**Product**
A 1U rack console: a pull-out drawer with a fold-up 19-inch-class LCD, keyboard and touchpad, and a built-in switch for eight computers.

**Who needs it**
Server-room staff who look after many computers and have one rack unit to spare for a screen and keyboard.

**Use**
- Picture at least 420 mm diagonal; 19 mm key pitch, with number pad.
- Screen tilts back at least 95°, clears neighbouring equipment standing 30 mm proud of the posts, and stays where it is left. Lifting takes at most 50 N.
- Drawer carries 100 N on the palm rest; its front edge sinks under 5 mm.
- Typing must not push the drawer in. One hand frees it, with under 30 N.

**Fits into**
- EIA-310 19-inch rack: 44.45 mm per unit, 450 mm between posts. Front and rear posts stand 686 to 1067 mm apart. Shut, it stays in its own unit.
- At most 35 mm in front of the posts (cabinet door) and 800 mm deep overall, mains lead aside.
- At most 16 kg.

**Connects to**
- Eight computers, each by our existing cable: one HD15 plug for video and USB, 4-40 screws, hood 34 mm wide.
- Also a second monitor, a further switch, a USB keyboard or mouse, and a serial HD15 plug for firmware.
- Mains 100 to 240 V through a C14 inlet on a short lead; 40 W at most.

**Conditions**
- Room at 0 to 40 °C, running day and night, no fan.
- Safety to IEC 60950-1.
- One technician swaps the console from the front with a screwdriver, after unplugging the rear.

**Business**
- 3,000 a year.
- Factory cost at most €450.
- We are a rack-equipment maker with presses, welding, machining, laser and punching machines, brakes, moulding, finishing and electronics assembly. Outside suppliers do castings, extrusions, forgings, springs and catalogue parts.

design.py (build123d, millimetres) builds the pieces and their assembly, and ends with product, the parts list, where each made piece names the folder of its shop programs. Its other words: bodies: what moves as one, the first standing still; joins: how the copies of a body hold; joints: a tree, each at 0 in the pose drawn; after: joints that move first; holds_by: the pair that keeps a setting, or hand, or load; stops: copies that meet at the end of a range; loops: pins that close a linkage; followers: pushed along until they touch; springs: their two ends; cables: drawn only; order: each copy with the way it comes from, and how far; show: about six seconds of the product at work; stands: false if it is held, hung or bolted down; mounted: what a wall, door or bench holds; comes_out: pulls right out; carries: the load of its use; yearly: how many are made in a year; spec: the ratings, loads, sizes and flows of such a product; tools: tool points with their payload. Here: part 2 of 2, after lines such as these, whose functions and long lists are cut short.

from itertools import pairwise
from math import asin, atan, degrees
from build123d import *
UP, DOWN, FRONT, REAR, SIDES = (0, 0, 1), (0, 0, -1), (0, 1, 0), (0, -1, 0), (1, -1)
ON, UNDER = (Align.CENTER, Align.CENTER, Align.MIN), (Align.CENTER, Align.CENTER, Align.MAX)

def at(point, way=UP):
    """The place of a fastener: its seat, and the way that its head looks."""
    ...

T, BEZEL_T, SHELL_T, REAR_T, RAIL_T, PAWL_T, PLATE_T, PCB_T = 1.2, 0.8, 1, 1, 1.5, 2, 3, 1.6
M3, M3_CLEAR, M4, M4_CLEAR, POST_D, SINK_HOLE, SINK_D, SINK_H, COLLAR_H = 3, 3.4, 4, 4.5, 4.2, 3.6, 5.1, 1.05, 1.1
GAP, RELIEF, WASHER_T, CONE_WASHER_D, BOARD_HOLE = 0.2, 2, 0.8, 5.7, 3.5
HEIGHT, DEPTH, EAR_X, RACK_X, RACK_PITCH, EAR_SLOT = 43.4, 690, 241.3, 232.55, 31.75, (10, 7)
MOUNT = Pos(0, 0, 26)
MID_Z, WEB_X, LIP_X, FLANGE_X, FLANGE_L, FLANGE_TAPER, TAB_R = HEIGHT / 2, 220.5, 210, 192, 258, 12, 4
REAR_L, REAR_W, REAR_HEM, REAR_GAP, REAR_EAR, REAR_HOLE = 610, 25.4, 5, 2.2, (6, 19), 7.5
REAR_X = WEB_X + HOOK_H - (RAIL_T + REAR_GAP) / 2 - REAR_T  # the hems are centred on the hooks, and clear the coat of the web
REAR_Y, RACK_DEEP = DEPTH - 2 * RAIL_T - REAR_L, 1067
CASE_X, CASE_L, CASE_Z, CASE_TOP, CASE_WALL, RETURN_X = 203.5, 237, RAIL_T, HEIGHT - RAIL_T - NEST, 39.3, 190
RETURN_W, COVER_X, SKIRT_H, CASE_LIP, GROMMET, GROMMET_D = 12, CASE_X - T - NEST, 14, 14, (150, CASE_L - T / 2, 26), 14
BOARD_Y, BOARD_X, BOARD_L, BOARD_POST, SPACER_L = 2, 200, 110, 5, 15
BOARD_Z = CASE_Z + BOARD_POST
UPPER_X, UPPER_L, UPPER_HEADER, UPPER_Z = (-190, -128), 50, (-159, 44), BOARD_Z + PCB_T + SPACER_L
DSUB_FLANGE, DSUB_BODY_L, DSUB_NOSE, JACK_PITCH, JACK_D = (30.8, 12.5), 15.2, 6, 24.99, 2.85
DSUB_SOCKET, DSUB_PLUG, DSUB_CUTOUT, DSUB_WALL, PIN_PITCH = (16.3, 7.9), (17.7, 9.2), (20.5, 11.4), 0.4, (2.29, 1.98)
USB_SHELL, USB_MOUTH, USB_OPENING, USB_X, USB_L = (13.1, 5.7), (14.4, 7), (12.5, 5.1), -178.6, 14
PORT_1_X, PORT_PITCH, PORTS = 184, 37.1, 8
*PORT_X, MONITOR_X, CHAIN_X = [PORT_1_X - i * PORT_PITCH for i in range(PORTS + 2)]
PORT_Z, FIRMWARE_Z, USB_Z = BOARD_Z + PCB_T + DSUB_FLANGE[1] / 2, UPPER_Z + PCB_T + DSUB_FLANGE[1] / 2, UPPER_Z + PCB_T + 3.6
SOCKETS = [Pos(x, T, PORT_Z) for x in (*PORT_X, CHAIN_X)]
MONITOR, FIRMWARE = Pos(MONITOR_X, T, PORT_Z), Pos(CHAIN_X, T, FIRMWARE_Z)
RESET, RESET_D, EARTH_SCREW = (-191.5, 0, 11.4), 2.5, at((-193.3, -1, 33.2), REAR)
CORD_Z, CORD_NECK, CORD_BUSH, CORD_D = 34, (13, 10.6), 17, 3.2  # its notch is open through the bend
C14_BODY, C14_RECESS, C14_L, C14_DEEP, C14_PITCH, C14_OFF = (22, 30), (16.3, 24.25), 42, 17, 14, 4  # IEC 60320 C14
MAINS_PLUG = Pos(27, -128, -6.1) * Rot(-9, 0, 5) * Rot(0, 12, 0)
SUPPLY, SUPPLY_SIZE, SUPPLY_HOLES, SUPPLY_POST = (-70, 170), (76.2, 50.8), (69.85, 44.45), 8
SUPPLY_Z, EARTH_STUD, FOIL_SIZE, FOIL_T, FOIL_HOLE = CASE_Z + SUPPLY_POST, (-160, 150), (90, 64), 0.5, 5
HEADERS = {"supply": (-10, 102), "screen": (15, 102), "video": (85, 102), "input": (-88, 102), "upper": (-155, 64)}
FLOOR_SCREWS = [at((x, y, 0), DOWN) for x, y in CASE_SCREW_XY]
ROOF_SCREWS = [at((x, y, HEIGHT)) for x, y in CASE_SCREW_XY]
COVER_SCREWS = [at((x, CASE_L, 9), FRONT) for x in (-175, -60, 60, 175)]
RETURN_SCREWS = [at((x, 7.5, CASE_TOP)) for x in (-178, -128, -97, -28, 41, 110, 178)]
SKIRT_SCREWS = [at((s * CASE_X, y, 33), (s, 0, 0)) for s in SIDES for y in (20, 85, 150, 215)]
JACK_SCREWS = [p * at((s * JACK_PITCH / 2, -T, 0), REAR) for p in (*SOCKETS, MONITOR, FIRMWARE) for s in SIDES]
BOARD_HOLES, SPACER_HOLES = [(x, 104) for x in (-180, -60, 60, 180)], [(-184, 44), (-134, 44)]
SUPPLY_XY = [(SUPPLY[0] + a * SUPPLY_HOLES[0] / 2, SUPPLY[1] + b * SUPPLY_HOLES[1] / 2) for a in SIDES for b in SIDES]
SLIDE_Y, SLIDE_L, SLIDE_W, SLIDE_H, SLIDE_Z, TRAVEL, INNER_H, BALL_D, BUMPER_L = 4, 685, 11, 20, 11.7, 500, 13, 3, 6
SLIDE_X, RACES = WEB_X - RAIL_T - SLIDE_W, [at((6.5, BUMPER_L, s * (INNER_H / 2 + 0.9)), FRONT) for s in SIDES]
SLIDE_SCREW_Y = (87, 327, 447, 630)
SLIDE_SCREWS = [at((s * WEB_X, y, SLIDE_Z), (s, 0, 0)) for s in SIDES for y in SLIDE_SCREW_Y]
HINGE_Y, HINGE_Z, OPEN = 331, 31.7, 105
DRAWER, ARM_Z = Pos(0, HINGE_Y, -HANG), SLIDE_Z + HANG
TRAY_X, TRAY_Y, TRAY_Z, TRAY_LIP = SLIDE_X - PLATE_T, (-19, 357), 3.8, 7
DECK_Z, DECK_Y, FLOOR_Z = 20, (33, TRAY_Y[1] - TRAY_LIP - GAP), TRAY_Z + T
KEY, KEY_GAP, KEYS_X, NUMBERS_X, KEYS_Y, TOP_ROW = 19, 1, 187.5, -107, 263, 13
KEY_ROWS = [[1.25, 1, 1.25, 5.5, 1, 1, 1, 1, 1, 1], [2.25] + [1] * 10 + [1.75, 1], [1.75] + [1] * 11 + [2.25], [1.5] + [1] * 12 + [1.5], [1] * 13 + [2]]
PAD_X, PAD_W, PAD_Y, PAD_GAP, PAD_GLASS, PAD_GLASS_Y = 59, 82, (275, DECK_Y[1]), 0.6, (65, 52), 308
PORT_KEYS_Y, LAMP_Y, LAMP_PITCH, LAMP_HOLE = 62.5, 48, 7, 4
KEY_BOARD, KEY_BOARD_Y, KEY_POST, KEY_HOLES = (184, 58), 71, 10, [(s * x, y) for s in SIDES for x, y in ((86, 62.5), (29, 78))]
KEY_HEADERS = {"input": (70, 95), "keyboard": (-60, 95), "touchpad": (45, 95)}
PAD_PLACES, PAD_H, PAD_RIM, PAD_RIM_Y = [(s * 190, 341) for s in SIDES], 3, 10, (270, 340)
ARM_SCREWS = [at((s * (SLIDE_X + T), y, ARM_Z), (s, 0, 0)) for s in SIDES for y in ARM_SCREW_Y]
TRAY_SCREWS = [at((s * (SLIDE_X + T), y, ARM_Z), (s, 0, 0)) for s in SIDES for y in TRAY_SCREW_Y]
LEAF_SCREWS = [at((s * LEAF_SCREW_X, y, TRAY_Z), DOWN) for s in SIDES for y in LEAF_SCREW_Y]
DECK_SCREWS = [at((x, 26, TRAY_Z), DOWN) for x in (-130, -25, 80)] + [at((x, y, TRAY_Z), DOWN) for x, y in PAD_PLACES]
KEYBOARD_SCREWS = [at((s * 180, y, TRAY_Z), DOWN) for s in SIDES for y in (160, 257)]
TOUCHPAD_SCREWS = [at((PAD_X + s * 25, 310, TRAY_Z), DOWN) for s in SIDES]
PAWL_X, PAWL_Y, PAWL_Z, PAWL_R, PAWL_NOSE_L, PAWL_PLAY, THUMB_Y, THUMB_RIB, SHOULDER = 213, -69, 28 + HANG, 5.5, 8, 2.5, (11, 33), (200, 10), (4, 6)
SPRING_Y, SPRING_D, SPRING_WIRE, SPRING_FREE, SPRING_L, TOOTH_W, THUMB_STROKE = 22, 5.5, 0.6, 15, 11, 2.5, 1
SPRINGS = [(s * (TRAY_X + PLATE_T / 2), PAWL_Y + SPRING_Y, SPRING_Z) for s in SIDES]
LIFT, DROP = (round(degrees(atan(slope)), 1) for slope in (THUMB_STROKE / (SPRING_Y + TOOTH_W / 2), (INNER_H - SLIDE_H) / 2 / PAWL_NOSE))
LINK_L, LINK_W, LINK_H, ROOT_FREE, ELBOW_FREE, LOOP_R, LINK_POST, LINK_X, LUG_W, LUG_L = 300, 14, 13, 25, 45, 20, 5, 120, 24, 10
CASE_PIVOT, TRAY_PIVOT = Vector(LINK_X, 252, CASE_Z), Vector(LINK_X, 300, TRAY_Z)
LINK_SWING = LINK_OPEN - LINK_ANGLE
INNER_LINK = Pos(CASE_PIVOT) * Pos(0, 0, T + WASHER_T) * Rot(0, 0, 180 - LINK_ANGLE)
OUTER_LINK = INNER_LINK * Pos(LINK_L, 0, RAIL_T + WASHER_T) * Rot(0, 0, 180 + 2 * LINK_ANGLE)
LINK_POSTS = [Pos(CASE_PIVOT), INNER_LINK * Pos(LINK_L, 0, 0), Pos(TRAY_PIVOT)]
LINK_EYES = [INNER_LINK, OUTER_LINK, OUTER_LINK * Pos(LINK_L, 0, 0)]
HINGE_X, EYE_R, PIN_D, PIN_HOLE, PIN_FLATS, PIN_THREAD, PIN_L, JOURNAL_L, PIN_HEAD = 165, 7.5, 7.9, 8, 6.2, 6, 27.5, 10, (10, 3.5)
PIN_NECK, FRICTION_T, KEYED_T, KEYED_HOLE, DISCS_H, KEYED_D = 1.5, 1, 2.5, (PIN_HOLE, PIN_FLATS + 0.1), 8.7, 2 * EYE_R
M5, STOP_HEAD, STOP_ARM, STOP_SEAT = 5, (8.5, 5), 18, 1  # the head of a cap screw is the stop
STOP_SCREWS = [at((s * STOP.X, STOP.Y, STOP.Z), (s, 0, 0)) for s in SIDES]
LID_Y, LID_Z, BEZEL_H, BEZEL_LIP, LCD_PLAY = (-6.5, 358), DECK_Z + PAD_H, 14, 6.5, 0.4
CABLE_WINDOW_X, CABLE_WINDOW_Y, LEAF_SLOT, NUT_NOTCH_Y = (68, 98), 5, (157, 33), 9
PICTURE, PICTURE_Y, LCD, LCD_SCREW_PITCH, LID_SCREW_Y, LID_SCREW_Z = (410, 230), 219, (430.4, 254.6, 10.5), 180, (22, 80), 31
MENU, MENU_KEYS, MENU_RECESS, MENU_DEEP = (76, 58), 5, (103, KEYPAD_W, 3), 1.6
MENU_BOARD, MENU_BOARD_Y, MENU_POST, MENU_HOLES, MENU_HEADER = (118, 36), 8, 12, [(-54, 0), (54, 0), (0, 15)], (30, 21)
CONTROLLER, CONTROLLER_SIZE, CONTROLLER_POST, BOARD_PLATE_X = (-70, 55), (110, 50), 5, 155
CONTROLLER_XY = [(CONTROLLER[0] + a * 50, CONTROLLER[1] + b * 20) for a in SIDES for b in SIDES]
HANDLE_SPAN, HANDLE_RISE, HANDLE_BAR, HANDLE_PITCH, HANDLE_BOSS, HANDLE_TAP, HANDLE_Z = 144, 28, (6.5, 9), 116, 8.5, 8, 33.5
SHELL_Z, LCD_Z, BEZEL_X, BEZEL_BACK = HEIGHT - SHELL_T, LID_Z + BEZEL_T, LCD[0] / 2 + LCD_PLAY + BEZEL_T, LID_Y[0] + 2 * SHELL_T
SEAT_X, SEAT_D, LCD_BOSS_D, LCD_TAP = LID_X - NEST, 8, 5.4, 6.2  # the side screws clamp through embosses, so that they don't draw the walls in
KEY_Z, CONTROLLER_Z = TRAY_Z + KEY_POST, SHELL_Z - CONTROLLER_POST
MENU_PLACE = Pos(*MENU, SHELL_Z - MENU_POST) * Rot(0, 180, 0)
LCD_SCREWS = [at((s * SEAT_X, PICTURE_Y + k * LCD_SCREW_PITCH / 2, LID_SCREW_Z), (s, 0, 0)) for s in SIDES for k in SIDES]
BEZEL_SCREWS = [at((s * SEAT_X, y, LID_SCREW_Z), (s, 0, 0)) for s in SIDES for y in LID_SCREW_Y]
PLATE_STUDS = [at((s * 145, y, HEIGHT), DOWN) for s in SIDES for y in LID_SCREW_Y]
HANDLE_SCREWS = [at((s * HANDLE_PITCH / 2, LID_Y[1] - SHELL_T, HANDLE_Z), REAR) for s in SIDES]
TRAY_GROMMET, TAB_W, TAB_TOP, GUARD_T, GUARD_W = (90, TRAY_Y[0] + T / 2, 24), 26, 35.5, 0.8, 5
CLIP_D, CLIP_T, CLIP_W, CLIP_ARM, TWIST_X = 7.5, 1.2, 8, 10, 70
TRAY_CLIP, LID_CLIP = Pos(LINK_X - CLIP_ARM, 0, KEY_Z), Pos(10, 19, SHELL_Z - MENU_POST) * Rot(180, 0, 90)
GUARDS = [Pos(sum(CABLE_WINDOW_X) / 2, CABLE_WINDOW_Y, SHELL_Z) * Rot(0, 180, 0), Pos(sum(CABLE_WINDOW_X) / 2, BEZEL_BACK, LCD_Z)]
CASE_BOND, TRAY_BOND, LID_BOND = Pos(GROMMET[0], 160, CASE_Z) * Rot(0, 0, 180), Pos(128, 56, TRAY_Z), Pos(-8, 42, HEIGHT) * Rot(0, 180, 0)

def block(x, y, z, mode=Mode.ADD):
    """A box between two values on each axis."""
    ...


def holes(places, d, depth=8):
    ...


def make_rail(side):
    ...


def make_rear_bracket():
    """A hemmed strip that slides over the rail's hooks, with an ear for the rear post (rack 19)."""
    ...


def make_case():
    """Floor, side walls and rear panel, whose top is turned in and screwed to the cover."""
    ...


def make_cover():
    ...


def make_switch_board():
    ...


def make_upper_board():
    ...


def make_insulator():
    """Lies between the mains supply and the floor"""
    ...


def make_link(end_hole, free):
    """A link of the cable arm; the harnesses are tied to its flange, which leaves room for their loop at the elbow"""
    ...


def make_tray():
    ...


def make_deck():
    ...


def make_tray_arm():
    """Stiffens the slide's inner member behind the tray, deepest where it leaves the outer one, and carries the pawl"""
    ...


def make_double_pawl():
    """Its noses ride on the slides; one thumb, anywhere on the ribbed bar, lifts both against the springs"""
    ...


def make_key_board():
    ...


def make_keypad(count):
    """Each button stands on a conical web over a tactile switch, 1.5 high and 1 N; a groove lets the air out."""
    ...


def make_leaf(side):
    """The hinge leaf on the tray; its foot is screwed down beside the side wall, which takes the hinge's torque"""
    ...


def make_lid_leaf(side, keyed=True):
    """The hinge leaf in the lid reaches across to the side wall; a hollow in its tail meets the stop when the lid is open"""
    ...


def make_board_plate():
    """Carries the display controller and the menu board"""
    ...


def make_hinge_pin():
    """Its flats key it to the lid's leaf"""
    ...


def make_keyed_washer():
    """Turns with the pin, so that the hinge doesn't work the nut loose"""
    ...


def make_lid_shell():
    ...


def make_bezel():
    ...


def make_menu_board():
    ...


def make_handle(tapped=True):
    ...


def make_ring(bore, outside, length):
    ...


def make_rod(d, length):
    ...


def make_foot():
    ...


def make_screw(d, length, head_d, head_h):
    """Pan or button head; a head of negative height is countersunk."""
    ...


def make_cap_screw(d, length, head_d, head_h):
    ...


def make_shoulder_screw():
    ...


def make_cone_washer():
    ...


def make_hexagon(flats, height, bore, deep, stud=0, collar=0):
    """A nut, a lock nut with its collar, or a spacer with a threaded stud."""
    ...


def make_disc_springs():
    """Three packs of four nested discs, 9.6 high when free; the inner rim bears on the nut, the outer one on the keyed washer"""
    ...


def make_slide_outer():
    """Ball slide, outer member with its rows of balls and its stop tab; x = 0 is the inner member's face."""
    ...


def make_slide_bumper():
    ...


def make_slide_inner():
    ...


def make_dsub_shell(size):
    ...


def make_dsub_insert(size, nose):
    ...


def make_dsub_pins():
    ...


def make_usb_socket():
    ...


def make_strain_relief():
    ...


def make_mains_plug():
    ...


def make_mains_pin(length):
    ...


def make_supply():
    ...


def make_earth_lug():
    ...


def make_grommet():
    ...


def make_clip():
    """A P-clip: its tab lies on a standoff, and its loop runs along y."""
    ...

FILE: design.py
def make_edge_guard():
    half = (CABLE_WINDOW_X[1] - CABLE_WINDOW_X[0] - 1) / 2
    with BuildPart() as guard:
        block((-half, half), (-GUARD_T, GUARD_W), (-SHELL_T, GUARD_T))
        fillet(guard.edges().filter_by(Axis.X).group_by(Axis.Y)[0], GUARD_T - GAP)
        block((-half, half), (0, GUARD_W), (-SHELL_T, 0), Mode.SUBTRACT)
    return guard.part

def make_keyboard():
    top = DECK_Z - T
    keys = [(KEYS_X - (sum(widths[:i]) + w / 2) * KEY, KEYS_Y - (r + 0.5) * KEY, w * KEY, KEY) for r, widths in enumerate(KEY_ROWS) for i, w in enumerate(widths)]
    keys += [(KEYS_X - (i + 0.5) * 15 * KEY / 18, KEYS_Y - 5 * KEY - TOP_ROW / 2, 15 * KEY / 18, TOP_ROW) for i in range(18)]
    numbers = [(1, 0.5, 2, 1), (2.5, 0.5, 1, 1), (3.5, 1, 1, 2), (3.5, 3, 1, 2), (3.5, 4.5, 1, 1)] + [(i + 0.5, r + 0.5, 1, 1) for i in range(3) for r in range(1, 5)]
    keys += [(NUMBERS_X - x * KEY, KEYS_Y - y * KEY, w * KEY, h * KEY) for x, y, w, h in numbers]
    with BuildPart() as keyboard:
        block((-KEYS_X - 5, KEYS_X + 5), (KEYS_Y - 5 * KEY - TOP_ROW - 6, KEYS_Y + 6), (FLOOR_Z, top))
        extrude([Pos(x, y, top) * Face.make_rect(w - KEY_GAP, h - KEY_GAP) for x, y, w, h in keys], 3.2, taper=22)
        holes(KEYBOARD_SCREWS, M3, 6)
    return keyboard.part

def make_touchpad():
    half, back, front = PAD_W / 2 - PAD_GAP, PAD_Y[0] + PAD_GAP, PAD_Y[1] - PAD_GAP
    with BuildPart() as touchpad:
        block((PAD_X - half, PAD_X + half), (back, front), (FLOOR_Z, DECK_Z))
        block((PAD_X - half - PAD_RIM, PAD_X + half + PAD_RIM), PAD_RIM_Y, (FLOOR_Z, DECK_Z - T))  # carries the deck round its opening
        with Locations((PAD_X, PAD_GLASS_Y, DECK_Z)):
            Box(*PAD_GLASS, 2, mode=Mode.SUBTRACT)
        for s in SIDES:
            block((PAD_X + s * 0.5, PAD_X + s * PAD_GLASS[0] / 2), (front - 10, front - 2), (DECK_Z, DECK_Z + 0.5))
        holes(TOUCHPAD_SCREWS, M3, 6)
    return touchpad.part


def make_sheet(size, t):
    with BuildPart() as sheet:
        Box(*size, t, align=ON)
    return sheet.part


def make_lcd():
    with BuildPart() as lcd:
        with Locations((0, PICTURE_Y, LCD_Z)):
            Box(*LCD, align=ON)
            chamfer(lcd.faces().sort_by(Axis.Z)[0].edges(), GAP)
            Box(PICTURE[0] + 3, PICTURE[1] + 3, 2, align=ON, mode=Mode.SUBTRACT)
        holes(LCD_SCREWS, M3, LCD_TAP)
    return lcd.part


def make_controller():
    with BuildPart() as controller:
        Box(*CONTROLLER_SIZE, PCB_T, align=UNDER)
        holes([(x - CONTROLLER[0], y - CONTROLLER[1]) for x, y in CONTROLLER_XY], 3.2)
        for x, y, z in (((-8, 8), (-8, 8), 2), ((10, 44), (-25, -19), 6), ((-30, 10), (19, 25), 6), ((49, 55), (-9, 9), 6), ((-40, -25), (-12, 2), 7)):
            block(x, y, (-PCB_T - z, 0))
    return controller.part


if __name__ == "__main__":
    flat, pan = {n: make_screw(M3, n, SINK_D, -SINK_H) for n in (5, 6)}, {n: make_screw(M3, n, 5.6, 2.4) for n in (4, 5, 6, 8)}
    post = {n: make_ring(M3, POST_D, n) for n in (LINK_POST, BOARD_POST, SUPPLY_POST, KEY_POST, MENU_POST, DECK_Z - FLOOR_Z)}
    socket_shell, socket_insert = make_dsub_shell(DSUB_SOCKET), make_dsub_insert(DSUB_SOCKET, DSUB_NOSE - GAP)
    slides = [Pos(s * SLIDE_X, SLIDE_Y, SLIDE_Z) * Rot(0, 90 - s * 90, 0) for s in SIDES]
    bonds = [Pos(*EARTH_STUD, CASE_Z + T), CASE_BOND * Pos(0, 0, T), DRAWER * TRAY_BOND * Pos(0, 0, T), DRAWER * LID_BOND * Pos(0, 0, SHELL_T + T)]
    hinges = [DRAWER * Pos(s * HINGE_X, 0, HINGE_Z) * Rot(0, s * 90, 90) for s in SIDES]
    stack = [-PLATE_T - FRICTION_T, -2 * (PLATE_T + FRICTION_T), -2 * (PLATE_T + FRICTION_T) - KEYED_T]

    def fit(part, places, frame=Pos()):
        return [frame * (p if isinstance(p, Location) else Pos(p)) * part for p in places]

    assembly = Compound(children=[
        Pos() * make_rail(1),  # Left rail-1
        Pos() * make_rail(-1),  # Right rail-1
        *fit(make_rear_bracket(), [Pos(s * REAR_X, REAR_Y, MID_Z) * Rot(0, 90 - s * 90, 0) for s in SIDES]),  # Rear bracket
        Pos() * make_case(),  # Case-1
        Pos() * make_cover(),  # Cover-1
        *fit(flat[5], RETURN_SCREWS),  # Return screw
        *fit(flat[5], SKIRT_SCREWS),  # Skirt screw
        *fit(make_cone_washer(), FLOOR_SCREWS),  # Floor washer
        *fit(flat[5], FLOOR_SCREWS),  # Floor screw
        *fit(flat[5], ROOF_SCREWS),  # Roof screw
        *fit(make_ring(3.2, 6, 0.6), COVER_SCREWS),  # Cover washer
        *fit(pan[5], [p * Pos(0, 0, 0.6) for p in COVER_SCREWS]),  # Cover screw
        Pos(0, 0, BOARD_Z) * make_switch_board(),  # Switch board-1
        Pos(0, 0, UPPER_Z) * make_upper_board(),  # Upper board-1
        *fit(post[BOARD_POST], BOARD_HOLES + SPACER_HOLES, Pos(0, 0, CASE_Z)),  # Board standoff
        *fit(make_hexagon(5, SPACER_L, M3, 6, 6), SPACER_HOLES, Pos(0, 0, BOARD_Z + PCB_T)),  # Spacer
        *fit(pan[6], BOARD_HOLES, Pos(0, 0, BOARD_Z + PCB_T)),  # Board screw
        *fit(pan[6], SPACER_HOLES, Pos(0, 0, UPPER_Z + PCB_T)),  # Upper screw
        *fit(socket_shell, SOCKETS),  # Socket shell
        *fit(socket_insert, SOCKETS),  # Socket insert
        MONITOR * socket_shell,  # Monitor shell-1
        MONITOR * socket_insert,  # Monitor insert-1
        FIRMWARE * make_dsub_shell(DSUB_PLUG),  # Firmware shell-1
        FIRMWARE * make_dsub_insert(DSUB_PLUG, GAP),  # Firmware insert-1
        FIRMWARE * make_dsub_pins(),  # Firmware pins-1
        *fit(make_hexagon(4.75, 4.8, JACK_D, 4, 6), JACK_SCREWS),  # Jack screw
        Pos(USB_X, 0, USB_Z) * make_usb_socket(),  # USB socket-1
        EARTH_SCREW * make_screw(M4, 6, 8, 3.1),  # Earth screw-1
        EARTH_SCREW * Pos(0, 0, -1) * make_ring(4.3, 12, 1),  # Earth washer-1
        Pos(MONITOR_X, 0, CORD_Z) * make_strain_relief(),  # Strain relief-1
        MAINS_PLUG * make_mains_plug(),  # Mains plug-1
        *fit(make_mains_pin(12), [(-C14_OFF / 2, C14_DEEP, s * C14_PITCH / 2) for s in SIDES], MAINS_PLUG),  # Mains pin
        MAINS_PLUG * Pos(C14_OFF / 2, C14_DEEP, 0) * make_mains_pin(15),  # Earth pin-1
        Pos(*SUPPLY, CASE_Z + T) * make_insulator(),  # Insulator-1
        *fit(post[SUPPLY_POST], SUPPLY_XY, Pos(0, 0, CASE_Z)),  # Supply standoff
        Pos(*SUPPLY, SUPPLY_Z) * make_supply(),  # Power supply-1
        *fit(pan[6], SUPPLY_XY, Pos(0, 0, SUPPLY_Z + PCB_T)),  # Supply screw
        *fit(make_rod(M4, 10), [(*EARTH_STUD, CASE_Z), CASE_BOND, DRAWER * TRAY_BOND]),  # Earth stud
        DRAWER * LID_BOND * make_rod(M4, 10),  # Lid stud-1
        *fit(make_ring(4.3, 8, WASHER_T), bonds),  # Toothed washer
        *fit(make_earth_lug(), [p * Pos(0, 0, WASHER_T) for p in bonds]),  # Earth lug
        *fit(make_hexagon(7, 3.2, M4, 4), [p * Pos(0, 0, 2 * WASHER_T) for p in bonds]),  # Earth nut
        *fit(make_grommet(), [at(GROMMET, FRONT), DRAWER * at(TRAY_GROMMET, FRONT)]),  # Grommet
        DRAWER * TRAY_CLIP * Pos(0, 0, -KEY_POST) * post[KEY_POST],  # Tray clip post-1
        DRAWER * LID_CLIP * Pos(0, 0, -MENU_POST) * post[MENU_POST],  # Lid clip post-1
        *fit(make_clip(), [TRAY_CLIP, LID_CLIP], DRAWER),  # Cable clip
        *fit(pan[6], [p * Pos(0, 0, CLIP_T) for p in (TRAY_CLIP, LID_CLIP)], DRAWER),  # Clip screw
        *fit(make_edge_guard(), GUARDS, DRAWER),  # Edge guard
        *fit(make_slide_outer(), slides),  # Slide outer
        *fit(make_slide_inner(), slides),  # Slide inner
        *fit(make_slide_bumper(), slides),  # Slide bumper
        *fit(flat[5], SLIDE_SCREWS),  # Slide screw
        INNER_LINK * make_link(POST_D, (ROOT_FREE, ELBOW_FREE)),  # Inner link-1
        OUTER_LINK * make_link(M4_CLEAR, (ELBOW_FREE, ROOT_FREE)),  # Outer link-1
        *fit(post[LINK_POST], LINK_POSTS),  # Link post
        *fit(make_ring(4.3, 9, WASHER_T), [p * Pos(0, 0, z) for z in (-WASHER_T, RAIL_T) for p in LINK_EYES]),  # Link washer
        *fit(make_ring(4.3, 9, 0.5), LINK_EYES[::2], Pos(0, 0, RAIL_T + WASHER_T)),  # Wave washer
        *fit(make_ring(3.2, 9, WASHER_T), LINK_POSTS, Pos(0, 0, LINK_POST)),  # Cap washer
        *fit(pan[5], LINK_POSTS, Pos(0, 0, LINK_POST + WASHER_T)),  # Link screw
        DRAWER * make_tray(),  # Tray-1
        DRAWER * make_deck(),  # Deck-1
        *fit(make_tray_arm(), [(s * (TRAY_X + PLATE_T / 2), 0, 0) for s in SIDES], DRAWER),  # Tray arm
        *fit(pan[4], ARM_SCREWS, DRAWER),  # Arm screw
        *fit(pan[8], TRAY_SCREWS, DRAWER),  # Tray screw
        DRAWER * Pos(0, PAWL_Y, PAWL_Z) * make_double_pawl(),  # Double pawl-1
        *fit(make_shoulder_screw(), [at((s * (SLIDE_X + SHOULDER[1]), PAWL_Y, PAWL_Z), (s, 0, 0)) for s in SIDES], DRAWER),  # Pawl screw
        *fit(make_ring(SPRING_D - 2 * SPRING_WIRE, SPRING_D, SPRING_L), SPRINGS, DRAWER),  # Pawl spring
        DRAWER * make_keyboard(),  # Keyboard-1
        *fit(flat[5], KEYBOARD_SCREWS, DRAWER),  # Keyboard screw
        DRAWER * make_touchpad(),  # Touchpad-1
        DRAWER * Pos(PAD_X, PAD_GLASS_Y, DECK_Z - 1) * make_sheet(PAD_GLASS, 0.6),  # Touch surface-1
        *fit(flat[5], TOUCHPAD_SCREWS, DRAWER),  # Touchpad screw
        *fit(post[KEY_POST], KEY_HOLES, DRAWER * Pos(0, 0, TRAY_Z)),  # Key standoff
        DRAWER * Pos(0, 0, KEY_Z) * make_key_board(),  # Key board-1
        *fit(pan[6], KEY_HOLES, DRAWER * Pos(0, 0, KEY_Z + PCB_T)),  # Key screw
        DRAWER * Pos(0, PORT_KEYS_Y, KEY_Z + PCB_T) * make_keypad(PORTS),  # Port keypad-1
        *fit(post[DECK_Z - FLOOR_Z], PAD_PLACES, DRAWER * Pos(0, 0, FLOOR_Z)),  # Deck standoff
        *fit(flat[5], DECK_SCREWS, DRAWER),  # Deck screw
        *fit(make_foot(), [at((x, y, DECK_Z), DOWN) for x, y in PAD_PLACES], DRAWER),  # Lid pad
        DRAWER * make_leaf(1),  # Left leaf-1
        DRAWER * make_leaf(-1),  # Right leaf-1
        *fit(make_screw(M4, 6, 9.4, 2.2), LEAF_SCREWS, DRAWER),  # Leaf screw
        *fit(make_cap_screw(M5, 10, *STOP_HEAD), STOP_SCREWS, DRAWER),  # Stop screw
        *fit(make_hexagon(8, 6.2, M5, 8, collar=1.5), [p * at((0, 0, -PLATE_T), DOWN) for p in STOP_SCREWS], DRAWER),  # Stop nut
        *fit(make_hinge_pin(), hinges),  # Hinge pin
        *fit(make_ring(8.1, 2 * EYE_R, FRICTION_T), [p * Pos(0, 0, z) for z in stack[:2] for p in hinges]),  # Friction washer
        *fit(make_keyed_washer(), [p * Pos(0, 0, stack[2]) for p in hinges]),  # Keyed washer
        *fit(make_disc_springs(), [p * Pos(0, 0, stack[2] - DISCS_H) for p in hinges]),  # Disc springs
        *fit(make_hexagon(10, 7, PIN_THREAD, 8, collar=1.8), [p * Pos(0, 0, stack[2] - DISCS_H) * Rot(180, 0, 0) for p in hinges]),  # Hinge nut
        DRAWER * make_lid_leaf(1),  # Left lid leaf-1
        DRAWER * make_lid_leaf(-1),  # Right lid leaf-1
        DRAWER * make_board_plate(),  # Board plate-1
        DRAWER * make_lid_shell(),  # Lid shell-1
        DRAWER * make_bezel(),  # Bezel-1
        *fit(make_rod(M3, 6), PLATE_STUDS, DRAWER),  # Plate stud
        *fit(make_hexagon(5.5, 2.4, M3, 3), [p * Pos(0, 0, SHELL_T + T) for p in PLATE_STUDS], DRAWER),  # Plate nut
        *fit(flat[5], LCD_SCREWS, DRAWER),  # LCD screw
        *fit(flat[6], BEZEL_SCREWS, DRAWER),  # Bezel screw
        DRAWER * make_lcd(),  # LCD frame-1
        DRAWER * Pos(0, PICTURE_Y, LCD_Z + 0.5) * make_sheet((PICTURE[0] + 3, PICTURE[1] + 3), 1.5),  # LCD screen-1
        *fit(post[CONTROLLER_POST], [at((x, y, SHELL_Z), DOWN) for x, y in CONTROLLER_XY], DRAWER),  # Controller standoff
        DRAWER * Pos(*CONTROLLER, CONTROLLER_Z) * make_controller(),  # Display controller-1
        *fit(pan[6], [at((x, y, CONTROLLER_Z - PCB_T), DOWN) for x, y in CONTROLLER_XY], DRAWER),  # Controller screw
        *fit(post[MENU_POST], MENU_HOLES, DRAWER * MENU_PLACE * Pos(0, 0, -MENU_POST)),  # Menu standoff
        DRAWER * MENU_PLACE * make_menu_board(),  # Menu board-1

        *fit(pan[6], MENU_HOLES, DRAWER * MENU_PLACE * Pos(0, 0, PCB_T)),  # Menu screw
        DRAWER * MENU_PLACE * Pos(0, 0, PCB_T) * make_keypad(MENU_KEYS),  # Menu keypad-1
        DRAWER * Pos(0, LID_Y[1], HANDLE_Z) * make_handle(),  # Handle-1
        *fit(make_screw(M4, 8, 7.6, 2.2), HANDLE_SCREWS, DRAWER),  # Handle screw
    ])
    assembly.move(MOUNT)

COUNT = {"Return screw": 7, "Skirt screw": 8, "Earth stud": 3, "Toothed washer": 4, "Earth lug": 4, "Earth nut": 4, "Grommet": 2, "Cable clip": 2, "Clip screw": 2, "Edge guard": 2,
         "Floor washer": 4, "Floor screw": 4, "Roof screw": 4, "Cover washer": 4, "Cover screw": 4, "Board standoff": 6, "Spacer": 2, "Board screw": 4, "Upper screw": 2, "Socket shell": 9, "Socket insert": 9,
         "Jack screw": 22, "Mains pin": 2, "Supply standoff": 4, "Supply screw": 4, "Slide outer": 2, "Slide inner": 2, "Slide bumper": 2, "Slide screw": 8, "Tray arm": 2, "Arm screw": 8, "Tray screw": 8,
         "Pawl screw": 2, "Pawl spring": 2, "Keyboard screw": 4, "Touchpad screw": 2, "Key standoff": 4, "Key screw": 4, "Deck standoff": 2,
         "Deck screw": 5, "Lid pad": 2, "Leaf screw": 4, "Stop screw": 2, "Stop nut": 2, "Hinge pin": 2, "Friction washer": 4, "Keyed washer": 2, "Disc springs": 2, "Hinge nut": 2,
         "Plate stud": 4, "Plate nut": 4, "LCD screw": 4, "Bezel screw": 4, "Wave washer": 2, "Cap washer": 3, "Link screw": 3, "Controller standoff": 4, "Controller screw": 4, "Menu standoff": 3, "Menu screw": 3, "Handle screw": 2, "Rear bracket": 2}


def every(*pieces):
    return [f"{name}-{i + 1}" for name in pieces for i in range(COUNT.get(name, 1))]


def put(pieces, way=UP, travel=45):
    """A step of assembly, for pieces, single copies or a group."""
    return {"put": [c for p in pieces.split(", ") for c in ([p] if "-" in p or "@" in p else every(p))], "from": way, "travel": travel}


def sideways(piece):
    """Two steps, for the copies on the left and on the right."""
    half = COUNT[piece] // 2
    return [{"put": every(piece)[k * half:][:half], "from": (s, 0, 0), "travel": 25} for k, s in enumerate(SIDES)]


def bond(k, way=UP):
    """The steps that put an earth lead on its stud."""
    return [put(f"{piece}-{k}", way, 15) for piece in ("Toothed washer", "Earth lug", "Earth nut")]


def spot(x, y, z, frame=Pos()):
    return (MOUNT * frame * Pos(x, y, z)).position


def cable(d, finish, *stations):
    return {"d": d, "finish": finish, "through": stations}


def mains_core(k, *inside):
    """One of the three cores of the flat lead, from the plug through the strain relief."""
    start = MAINS_PLUG * Pos(0, C14_L, k * CORD_D)
    outside = [["frame", spot(x + k * dx, y, z + k * dz), way] for x, y, z, dx, dz, way in LEAD]
    grip = [["frame", spot(MONITOR_X + k * CORD_D, y, CORD_Z), FRONT] for y in (-4, 20)]
    return cable(CORD_D, "black plastic", ["frame", spot(0, 0, 0, start), (-0.6, 0.8, 0.1)], *outside, *grip, *inside)


def from_header(name):
    x, y = HEADERS[name]
    return [["frame", spot(x, y, BOARD_Z + 8), UP], ["frame", spot(x + 16, y + 8, GROMMET[2]), (1, 0.4, 0)]]


def at_lug(body, stud, way):
    """A lead leaves the lug on a stud (way 1), or comes to it (way -1)."""
    return [[body, spot(0, -16, T + 3, stud), Plane(stud).y_dir * -way]]


def harness(d, finish, lane, start, end):
    """From the case along both links of the arm, in a wide loop round the elbow, to a clip in the tray; or on to the hinge's axis, where it twists, and a clip in the lid."""
    (u, v), body = lane, end[-1][0]
    aside = u + (-1.7 if body == "lid" else 3.4)
    way = [["frame", spot(GROMMET[0] + aside, CASE_L + y, GROMMET[2] + v), FRONT] for y in (-25, 3)]
    for name, link, places in (("inner link", INNER_LINK, ((50, 4), (LINK_L - 50, 4), (LINK_L, LOOP_R))), ("outer link", OUTER_LINK, ((0, LOOP_R), (50, 4), (LINK_L - 100, 4)))):
        way += [[name, spot(x, y - aside, 7 + v, link), Plane(link).x_dir] for x, y in places]
    if body == "lid":
        way += [["drawer", spot(u, 0, v, DRAWER * Pos(TRAY_GROMMET)), FRONT], ["lid", spot(TWIST_X, u, HINGE_Z + v, DRAWER), (-1, 0, 0)], ["lid", spot(CLIP_ARM - u, 0, CLIP_T / 2 - v, DRAWER * LID_CLIP), (-1, 0, 0)]]
    else:
        way += [["drawer", spot(CLIP_ARM + u, y, CLIP_T / 2 + v, DRAWER * TRAY_CLIP), FRONT] for y in (TRAY_Y[0], 0)]
    return cable(d, finish, *start, *way, *end)


def made(material, finish, *names, **more):
    return {name: {"folder": name.lower().replace(" ", "_"), "material": material, "finish": finish, **more} for name in names}


def screw(head, length, lock=", thread lock", d=M3, pitch=0.5, shank=0):
    start = SINK_H if "countersunk" in head else shank
    return {"bought": f"{head} screw M{d}x{length}{lock}", "finish": "blackened steel", "material": "steel", "threads": [thread(True, d, pitch, (0, 0, -start), (0, 0, -shank - length))]}


def thread(male, d, pitch, start, end):
    return {"male": male, "d": d, "pitch": pitch, "from": start, "to": end}


def tapped(places, start, end, d=M3, pitch=0.5):
    return [thread(False, d, pitch, (p * Pos(0, 0, -start)).position, (p * Pos(0, 0, -end)).position) for p in places]


BLACK, ZINC, NICKEL = "#1d1f23 paint", "zinc steel", "nickel"
JACK_NUTS = tapped([at((s * JACK_PITCH / 2, 0, 0), REAR) for s in SIDES], BOARD_Y - T, 6, JACK_D, 0.635)  # brass nuts riveted into the insert
SOCKET, BLUE_SOCKET, PLUG = "HD15 socket, right-angle", "HD15 socket, right-angle, blue", "HD15 plug, right-angle"
SLIDE = "ball slide 20 x 11 x 685, travel 500, hardened races, 300 N a pair, with bumper and hold-in detent of 30 N"  # slides, keyboard and touchpad are made to order, in sizes of this design
PIGTAIL = "IEC 60320 C14 plug 250 V 10 A, moulded on a three-core lead"
SCREEN = "LCD module 18.5 inch 1366 x 768 with LED backlight 12 V 15 W"  # the size that is sold as 19-inch
TOUCHPAD = "USB touchpad module with two buttons 5 V 0.1 W"
LEAD = [(-28, -66, -3.4, 0.6, 3.1, (-1, 0.3, 0.25)), (-69, -55, 7.7, 1, 3, (-1, 0.4, 0.3)), (-100, -37, 20, 2, 2.5, (-1, 1, 0.6))]
EARTH_BOW = [(10, -62, 33, (-1, 0.3, 0)), (-12, -40, 24, (0.2, 1, -0.7))]
SUPPLY_IN, SUPPLY_OUT, TERMINAL_Z = SUPPLY[0] - 33.5, SUPPLY[0] + 33.5, SUPPLY_Z + PCB_T + 11
IN_LID, EARTH_LEAD = CONTROLLER_Z - PCB_T - 3, "#8fb52a plastic"
HANDS = (1, "Left", (1, 0, 0), (-1, 0, 0)), (2, "Right", (-1, 0, 0), (1, 0, 0))

product = {
    "name": "1U rack console with 19-inch LCD and 8-port KVM switch",
    "yearly": 3000,
    "pieces": {
        **made("steel DC01", BLACK, "Left rail", "Right rail", "Rear bracket", "Tray", "Deck", "Lid shell", "Bezel", "Inner link", "Outer link"),
        **made("galvanised steel DX51D", BLACK, "Case", "Cover"),  # their seams stay bare
        **made("steel DC01", "blackened steel", "Double pawl"),
        **made("galvanised steel DX51D", ZINC, "Board plate"),
        **made("structural steel S355", "blackened steel", "Tray arm"),
        **made("structural steel S355", NICKEL, "Left leaf", "Right leaf", "Left lid leaf", "Right lid leaf"),  # S355MC, for the tight bends
        **made("steel C45", NICKEL, "Keyed washer"),
        **made("bolt steel 23MnB4", NICKEL, "Hinge pin", threads=[thread(True, PIN_THREAD, 1, (0, 0, -JOURNAL_L - PIN_NECK), (0, 0, -PIN_L))]),
        **made("FR4", "green plastic", "Switch board", "Upper board", "Key board", "Menu board"),
        **made("stainless steel 304", "stainless steel", "Pawl spring"),
        **made("zinc", NICKEL, "Handle"),
        **made("silicone", "#34363a rubber", "Port keypad", "Menu keypad"),
        **made("PC V0", "black plastic", "Insulator"),
        **{name + " screw": screw("small-head countersunk", 5) for name in ("Roof", "Slide", "Keyboard", "Touchpad", "Deck", "LCD")},
        **{name + " screw": screw("small-head countersunk", 5, "") for name in ("Floor", "Return", "Skirt")},
        "Bezel screw": screw("small-head countersunk", 6),
        **{name + " screw": screw("pan-head", n) for name, n in (("Arm", 4), ("Link", 5), ("Tray", 8))},
        "Leaf screw": screw("flanged button-head", 6, d=M4, pitch=0.7), "Pawl screw": screw("4 x 6 shoulder", 4, shank=SHOULDER[1]),
        **{name + " screw": {"bought": "ISO7045 M3x6"} for name in ("Board", "Upper", "Supply", "Key", "Controller", "Menu", "Clip")},
        "Cover screw": {"bought": "ISO7045 M3x5"}, "Earth screw": {"bought": "ISO7045 M4x6", "finish": NICKEL}, "Handle screw": {"bought": "ISO7380 M4x8"},
        "Cover washer": {"bought": "toothed lock washer DIN 6798 M3", "finish": ZINC, "material": "steel"},  # bites through the coat, and earths the cover
        "Floor washer": {"bought": "countersunk toothed lock washer DIN 6798 V M3", "finish": ZINC, "material": "steel"},  # earths the rails likewise
        **{name: {"bought": f"STANDOFF M3x{n:g}"} for name, n in (("Board standoff", BOARD_POST), ("Supply standoff", SUPPLY_POST), ("Link post", LINK_POST), ("Key standoff", KEY_POST), ("Tray clip post", KEY_POST),
                                                               ("Deck standoff", DECK_Z - FLOOR_Z), ("Controller standoff", CONTROLLER_POST), ("Menu standoff", MENU_POST), ("Lid clip post", MENU_POST))},
        "Spacer": {"bought": "hex spacer M3 x 15, male-female", "finish": "brass", "material": "brass",
                   "threads": [thread(True, M3, 0.5, (0, 0, 0), (0, 0, -6)), thread(False, M3, 0.5, (0, 0, SPACER_L), (0, 0, SPACER_L - 6))]},
        "Jack screw": {"bought": "D-sub jack screw 4-40", "finish": NICKEL, "material": "brass", "threads": [thread(True, JACK_D, 0.635, (0, 0, 0), (0, 0, -6))]},
        "Socket shell": {"bought": SOCKET, "finish": NICKEL, "material": "steel"},
        "Socket insert": {"bought": SOCKET, "finish": "#26272a plastic", "material": "PBT", "threads": JACK_NUTS},
        "Monitor shell": {"bought": BLUE_SOCKET, "finish": NICKEL, "material": "steel"},
        "Monitor insert": {"bought": BLUE_SOCKET, "finish": "#1560c8 plastic", "material": "PBT", "threads": JACK_NUTS},
        "Firmware shell": {"bought": PLUG, "finish": NICKEL, "material": "steel"},
        "Firmware insert": {"bought": PLUG, "finish": "black plastic", "material": "PBT", "threads": JACK_NUTS},
        "Firmware pins": {"bought": PLUG, "finish": "gold", "material": "brass"},
        "USB socket": {"bought": "USB type A socket, right-angle", "finish": NICKEL, "grams": 2},
        "Earth washer": {"bought": "washer ISO 7093 M4", "finish": ZINC, "material": "steel"},
        "Strain relief": {"bought": "cord grip, strain relief bushing for flat three-core lead", "finish": "black plastic", "material": "PVC"},
        "Mains plug": {"bought": PIGTAIL, "finish": "#232325 plastic", "material": "PVC"},
        "Mains pin": {"bought": PIGTAIL, "finish": NICKEL, "material": "brass"},
        "Earth pin": {"bought": PIGTAIL, "finish": NICKEL, "material": "brass"},
        "Power supply": {"bought": "open-frame power supply 100-240 V to 12 V 45 W with fuse and filter", "finish": "#3d6b45 plastic", "grams": 110},
        "Earth stud": {"bought": "STUD M4x10"}, "Lid stud": {"bought": "STUD M4x10", "finish": BLACK}, "Earth nut": {"bought": "ISO4032 M4"},
        "Plate stud": {"bought": "STUD M3x6", "finish": BLACK}, "Plate nut": {"bought": "ISO4032 M3"},
        "Toothed washer": {"bought": "toothed lock washer DIN 6798 M4", "finish": ZINC, "material": "steel"},
        "Earth lug": {"bought": "crimp ring terminal M4", "finish": "tin", "material": "copper"},
        "Grommet": {"bought": "split grommet 11 x 14", "finish": "black rubber", "material": "rubber"},  # goes in after the plugs have passed its hole endwise
        "Cable clip": {"bought": "nylon P-clip 7.5", "finish": "black plastic", "material": "PA6"},
        "Edge guard": {"bought": "self-adhesive edge guard strip, cut to 29", "finish": "black plastic", "material": "PA6"},
        "Slide outer": {"bought": SLIDE, "finish": ZINC, "material": "steel", "threads": tapped([at((SLIDE_W, y - SLIDE_Y, 0), (1, 0, 0)) for y in SLIDE_SCREW_Y], 0, 3)},
        "Slide inner": {"bought": SLIDE, "finish": ZINC, "material": "steel"},
        "Slide bumper": {"bought": SLIDE, "finish": "black rubber", "material": "rubber"},
        "Link washer": {"bought": "NYLON M4"}, "Wave washer": {"bought": "DIN137 M4"},
        "Cap washer": {"bought": "washer ISO 7093 M3", "finish": ZINC, "material": "steel"},
        "Keyboard": {"bought": "USB keyboard module with number pad 5 V 0.3 W", "finish": "#47494d plastic", "grams": 450, "threads": tapped(KEYBOARD_SCREWS, T, 6)},  # in brass inserts, as in the touchpad
        "Touchpad": {"bought": TOUCHPAD, "finish": "#232427 plastic", "grams": 40, "threads": tapped(TOUCHPAD_SCREWS, T, 6)},
        "Touch surface": {"bought": TOUCHPAD, "finish": "#6c7a8a plastic", "grams": 3},
        "Lid pad": {"bought": "FOOT 10x3"}, "Stop screw": {"bought": "ISO4762 M5x10"}, "Stop nut": {"bought": "ISO7040 M5"}, "Hinge nut": {"bought": "ISO7040 M6"},
        "Friction washer": {"bought": "bronze thrust washer 8 x 15 x 1, greased", "finish": "bronze", "material": "phosphor bronze"},
        "Disc springs": {"bought": "disc springs 15 x 6.2 x 0.7, three packs of four, 2300 N", "finish": "blackened steel", "material": "spring steel"},
        "LCD frame": {"bought": SCREEN, "finish": ZINC, "grams": 1000, "threads": tapped(LCD_SCREWS, SEAT_X - LCD[0] / 2, LCD_TAP)},
        "LCD screen": {"bought": SCREEN, "finish": "#101114 plastic", "grams": 350},
        "Display controller": {"bought": "LCD controller board, VGA to LVDS with backlight driver, 12 V 3 W", "finish": "green plastic", "grams": 45},
    },
    "bodies": {
        "frame": [],
        "drawer": every("Tray", "Deck", "Tray arm", "Arm screw", "Tray screw", "Slide inner", "Pawl screw", "Pawl spring", "Keyboard", "Keyboard screw", "Touchpad",
                        "Touch surface", "Touchpad screw", "Key standoff", "Key board", "Key screw", "Port keypad", "Deck standoff", "Deck screw", "Lid pad", "Left leaf", "Right leaf",
                        "Leaf screw", "Stop screw", "Stop nut", "Tray clip post") + ["Link post-3", "Link washer-3", "Link washer-6", "Wave washer-2", "Cap washer-3", "Link screw-3"]
        + ["Earth stud-3", "Toothed washer-3", "Earth lug-3", "Earth nut-3", "Grommet-2", "Cable clip-1", "Clip screw-1"],
        "lid": every("Hinge pin", "Friction washer", "Keyed washer", "Disc springs", "Hinge nut", "Left lid leaf", "Right lid leaf", "Lid shell", "Bezel", "Board plate", "Plate stud", "Plate nut", "LCD screw", "Bezel screw",
                     "LCD frame", "LCD screen", "Controller standoff", "Display controller", "Controller screw", "Menu standoff", "Menu board", "Menu screw", "Menu keypad", "Handle", "Handle screw",
                     "Lid stud", "Lid clip post", "Edge guard") + ["Toothed washer-4", "Earth lug-4", "Earth nut-4", "Cable clip-2", "Clip screw-2"],
        "left bracket": ["Rear bracket-1"], "right bracket": ["Rear bracket-2"], "pawl": ["Double pawl-1"],
        "inner link": ["Inner link-1", "Link post-2", "Link washer-2", "Link washer-5", "Cap washer-2", "Link screw-2"], "outer link": ["Outer link-1"],
    },
    # Standoffs, posts and studs are self-clinching: the sheet flows into a groove under their heads, before it is coated
    "joins": [[c, host, "press"] for host, names in (("Case-1", ("Board standoff", "Supply standoff")), ("Tray-1", ("Key standoff", "Tray clip post")), ("Deck-1", ("Deck standoff",)),
                                                     ("Board plate-1", ("Controller standoff", "Menu standoff", "Lid clip post")), ("Lid shell-1", ("Lid stud", "Plate stud"))) for c in every(*names)]
    + [[f"{name}-{k}", host, "press"] for name, hosts in (("Link post", ("Case-1", "Inner link-1", "Tray-1")), ("Earth stud", ("Case-1", "Case-1", "Tray-1"))) for k, host in enumerate(hosts, 1)]
    + [[c, "Switch board-1", "solder"] for c in every("Socket insert", "Monitor insert")] + [[c, "Upper board-1", "solder"] for c in every("Firmware insert", "USB socket")]
    + [[c, "Deck-1", "glue"] for c in every("Lid pad")] + [["Insulator-1", "Case-1", "glue"], ["Edge guard-1", "Lid shell-1", "glue"], ["Edge guard-2", "Bezel-1", "glue"]],  # all self-adhesive
    "joints": [
        # From full travel the drawer goes back in only after a press on the pawls' bar
        {"name": "drawer", "type": "slide", "on": "frame", "moves": "drawer", "at": spot(SLIDE_X, SLIDE_Y, SLIDE_Z), "axis": FRONT, "range": [0, TRAVEL], "holds_by": ["Slide outer-1", "Slide inner-1"]},
        {"name": "lid", "type": "hinge", "on": "drawer", "moves": "lid", "at": spot(0, 0, HINGE_Z, DRAWER), "axis": [1, 0, 0], "range": [0, OPEN], "after": {"drawer": TRAVEL},
         "holds_by": ["Friction washer-1", "Left leaf-1"]},
        {"name": "lock", "type": "hinge", "on": "drawer", "moves": "pawl", "at": spot(0, PAWL_Y, PAWL_Z, DRAWER), "axis": [1, 0, 0], "range": [-LIFT, DROP], "after": {"drawer": TRAVEL}},
        # In service the rear brackets are bolted to the rack's rear posts, and the rails slide on them
        *[{"name": f"{side} reach", "type": "slide", "on": "frame", "moves": f"{side} bracket", "at": spot(s * WEB_X, REAR_Y, MID_Z), "axis": REAR,
           "range": [0, RACK_DEEP - DEPTH + REAR_Y], "comes_out": True} for side, s in (("left", 1), ("right", -1))],
        {"name": "arm root", "type": "hinge", "on": "frame", "moves": "inner link", "at": spot(*CASE_PIVOT), "axis": UP, "range": [-LINK_SWING, 0]},
        {"name": "arm elbow", "type": "hinge", "on": "inner link", "moves": "outer link", "at": spot(*OUTER_LINK.position), "axis": UP, "range": [0, 2 * LINK_SWING]},
    ],
    "loops": [{"between": ["outer link", "drawer"], "at": spot(*TRAY_PIVOT), "axis": UP}],
    # At full travel the pawls leave the outer members, and come to lie on the inner ones
    "followers": [{"joint": "lock", "between": ["Double pawl-1", "Slide outer-1"], "toward": 1}],
    "stops": [{"joint": "drawer", "at": end, "between": ["Slide inner-1", stop]} for end, stop in ((0, "Slide bumper-1"), (TRAVEL, "Slide outer-1"))]
    + [{"joint": "lid", "at": 0, "between": ["Bezel-1", "Lid pad-1"]}, {"joint": "lid", "at": OPEN, "between": ["Left lid leaf-1", "Stop screw-1"]}],
    "springs": [{"copy": f"Pawl spring-{k}", "from": ["drawer", spot(x, y, z, DRAWER)], "to": ["pawl", spot(x, y, z + SPRING_L, DRAWER)]} for k, (x, y, z) in enumerate(SPRINGS, 1)],

    # The harnesses' plugs, sleeve and ties are not drawn, and they are fitted before each cover closes
    "cables": [
        *[mains_core(k, ["frame", spot(SUPPLY_IN - 12, SUPPLY[1] - 35, 32), FRONT], ["frame", spot(SUPPLY_IN, SUPPLY[1] + 8 * k - 4, TERMINAL_Z), DOWN]) for k in (0, 1)],
        # The earth core lies in a bow, so that it is the last to come taut if the lead slips (IEC 60950-1)
        mains_core(-1, *[["frame", spot(EARTH_STUD[0] + x, EARTH_STUD[1] + y, z), way] for x, y, z, way in EARTH_BOW], *at_lug("frame", Pos(*EARTH_STUD, CASE_Z), -1)),
        *[cable(1.8, colour, ["frame", spot(SUPPLY_OUT, SUPPLY[1] + 2 * s, TERMINAL_Z), UP], ["frame", spot(HEADERS["supply"][0] + 2 * s, HEADERS["supply"][1], BOARD_Z + 10), DOWN])
          for s, colour in ((1, "red plastic"), (-1, "black plastic"))],
        cable(3.5, "grey plastic", ["frame", spot(*HEADERS["upper"], BOARD_Z + 8), UP], ["frame", spot(HEADERS["upper"][0], 56, 36), REAR], ["frame", spot(*UPPER_HEADER, UPPER_Z + 7), DOWN]),
        harness(3.4, "black rubber", (0, 1.2), from_header("input"), [["drawer", spot(LINK_X - 10, 100, 13, DRAWER), FRONT], ["drawer", spot(*KEY_HEADERS["input"], KEY_Z + 3, DRAWER), REAR]]),
        *[harness(d, "black rubber", lane, from_header(name), [["lid", spot(CONTROLLER[0] + x, CONTROLLER[1] - 25, IN_LID, DRAWER), FRONT]])
          for name, d, lane, x in (("video", 4, (0, 1.6), 18), ("screen", 3.2, (-0.4, -2), 38))],
        # Green-yellow leads of 1 mm2 bond tray and lid; they share one lug on the case's stud
        *[harness(2.4, EARTH_LEAD, lane, at_lug("frame", CASE_BOND, 1), at_lug(body, DRAWER * stud, -1)) for body, stud, lane in (("drawer", TRAY_BOND, (0, -1.7)), ("lid", LID_BOND, (2.1, -0.85)))],
        cable(2.5, "black rubber", ["drawer", spot(*KEY_HEADERS["keyboard"], KEY_Z + 3, DRAWER), FRONT], ["drawer", spot(KEY_HEADERS["keyboard"][0], KEYS_Y - 5 * KEY - TOP_ROW - 6, 12, DRAWER), FRONT]),
        cable(2.5, "black rubber", ["drawer", spot(*KEY_HEADERS["touchpad"], KEY_Z + 3, DRAWER), FRONT], ["drawer", spot(197, 150, 8, DRAWER), FRONT], ["drawer", spot(197, 270, 8, DRAWER), FRONT],
              ["drawer", spot(PAD_X + PAD_W / 2 - PAD_GAP + PAD_RIM, 300, 10, DRAWER), (-1, 0, 0)]),
        cable(4, "grey plastic", ["lid", spot(CONTROLLER[0] - 10, CONTROLLER[1] + 25, IN_LID, DRAWER), FRONT], ["lid", spot(CONTROLLER[0] - 10, PICTURE_Y - LCD[1] / 2, IN_LID, DRAWER), FRONT]),
        cable(2, "grey plastic", ["lid", spot(CONTROLLER[0] + 55, CONTROLLER[1], IN_LID, DRAWER), (1, 0, 0)], ["lid", spot(*MENU_HEADER, 3, DRAWER * MENU_PLACE), REAR]),
    ],
    "order": [
        {"group": "switch", "steps": [put("Switch board"), put("Socket shell, Socket insert, Monitor shell, Monitor insert")]},
        {"group": "upper", "steps": [put("Upper board"), put("Firmware shell, Firmware insert, Firmware pins"), put("USB socket")]},
        {"group": "hood", "steps": [put("Cover"), put("Grommet-1", FRONT, 10)]},
        {"group": "case", "steps": [
            put("Case"), put("Board standoff, Supply standoff, Earth stud-1, Earth stud-2, Link post-1", DOWN, 15), {"put": ["@switch"], "path": [(0, 18, 0), (0, 0, 45)]}, put("Board screw, Spacer"),
            {"put": ["@upper"], "path": [(0, 18, 0), (0, 0, 45)]}, put("Upper screw"), put("Jack screw", REAR, 15), put("Insulator"), put("Power supply"), put("Supply screw"),
            put("Strain relief"), put("Mains plug, Mains pin, Earth pin", REAR), *bond(1), *bond(2), put("Earth washer", REAR, 10), put("Earth screw", REAR, 15),
            put("@hood"), put("Cover washer", FRONT, 10), put("Cover screw", FRONT, 15), put("Return screw"), *sideways("Skirt screw")]},
        *[{"group": f"hinge {k}", "steps": [
            put(f"{side} leaf"), put(f"Stop screw-{k}", outside, 15), put(f"Stop nut-{k}", inside, 15), put(f"Friction washer-{k}", outside, 15), put(f"{side} lid leaf", outside, 60), put(f"Hinge pin-{k}", outside, 30),
            *[put(piece, inside, 25) for piece in (f"Friction washer-{k + 2}", f"Keyed washer-{k}", f"Disc springs-{k}", f"Hinge nut-{k}")]]} for k, side, outside, inside in HANDS],
        {"group": "boards", "steps": [put("Board plate"), put("Controller standoff, Menu standoff, Lid clip post"), put("Display controller, Menu board, Cable clip-2", DOWN),
                                      put("Controller screw, Menu screw, Clip screw-2, Menu keypad", DOWN)]},
        {"group": "shell", "steps": [put("Lid shell"), put("Lid stud, Plate stud"), put("Edge guard-1", DOWN), put("Handle", FRONT, 10), put("Handle screw", REAR, 15), put("@boards", DOWN), put("Plate nut", DOWN, 15), *bond(4, DOWN)]},
        {"group": "lid", "steps": [put("Bezel"), put("Edge guard-2"), put("LCD frame, LCD screen"), put("@hinge 1", REAR, 100), put("@hinge 2", REAR, 100), put("@shell"), *sideways("LCD screw"), *sideways("Bezel screw")]},
        {"group": "deck", "steps": [put("Deck"), put("Deck standoff", UP, 20), put("Lid pad")]},
        {"group": "tray", "steps": [
            put("Tray"), put("Key standoff, Link post-3, Tray clip post, Earth stud-3", DOWN, 15), put("Grommet-2", FRONT, 10), put("Keyboard, Touchpad, Touch surface, Key board, Cable clip-1"),
            put("Keyboard screw, Touchpad screw", DOWN, 15), put("Key screw, Clip screw-1, Port keypad"), *bond(3)]},
        {"group": "drawer", "steps": [
            put("@lid"), {"put": ["@deck"], "path": [(0, 60, 0), (0, 0, -45)]}, put("@tray", DOWN), put("Deck screw, Leaf screw", DOWN, 15),
            *[put(pieces, outside) for k, _, outside, _ in HANDS for pieces in (f"Tray arm-{k}", f"Slide outer-{k}, Slide inner-{k}, Slide bumper-{k}")], *sideways("Arm screw"), *sideways("Tray screw")]},
        put("@drawer"), put("@case"), put("Link washer-1"), {"group": "link", "steps": [put("Inner link"), put("Link post-2", DOWN, 10)]}, put("@link"), put("Link washer-2, Link washer-3"), put("Outer link"),
        put("Link washer-4, Link washer-5, Link washer-6"), put("Wave washer"), put("Cap washer"), put("Link screw"), put("Pawl spring"), put("Double pawl"), *sideways("Pawl screw"),
        put("Left rail", (1, 0, 0)), put("Right rail", (-1, 0, 0)), *sideways("Slide screw"), put("Floor washer", DOWN, 15), put("Floor screw", DOWN, 15), put("Roof screw"), put("Rear bracket", REAR, REAR_Y + REAR_L),
    ],
    "show": [{"move": {"drawer": TRAVEL}, "seconds": 2}, {"move": {"lid": OPEN}, "seconds": 2}, {"light": True, "seconds": 2}],
    "stands": False, "mounted": ["Left rail-1", "Right rail-1"],
    "carries": [{"on": ["Deck-1"], "newtons": 100}],
    # It takes 100 to 240 V, and the mass includes the cables that come with it
    "spec": {"size": [2 * EAR_X, None, None], "grams": 14400, "volts": 230, "watts": 34, "mates": [["Left rail-1", "rack 19 1U"], ["Mains plug-1", "C14"]],
             "swap": {"pull": FRONT, "grip": "Handle-1", "tools": True}},
}
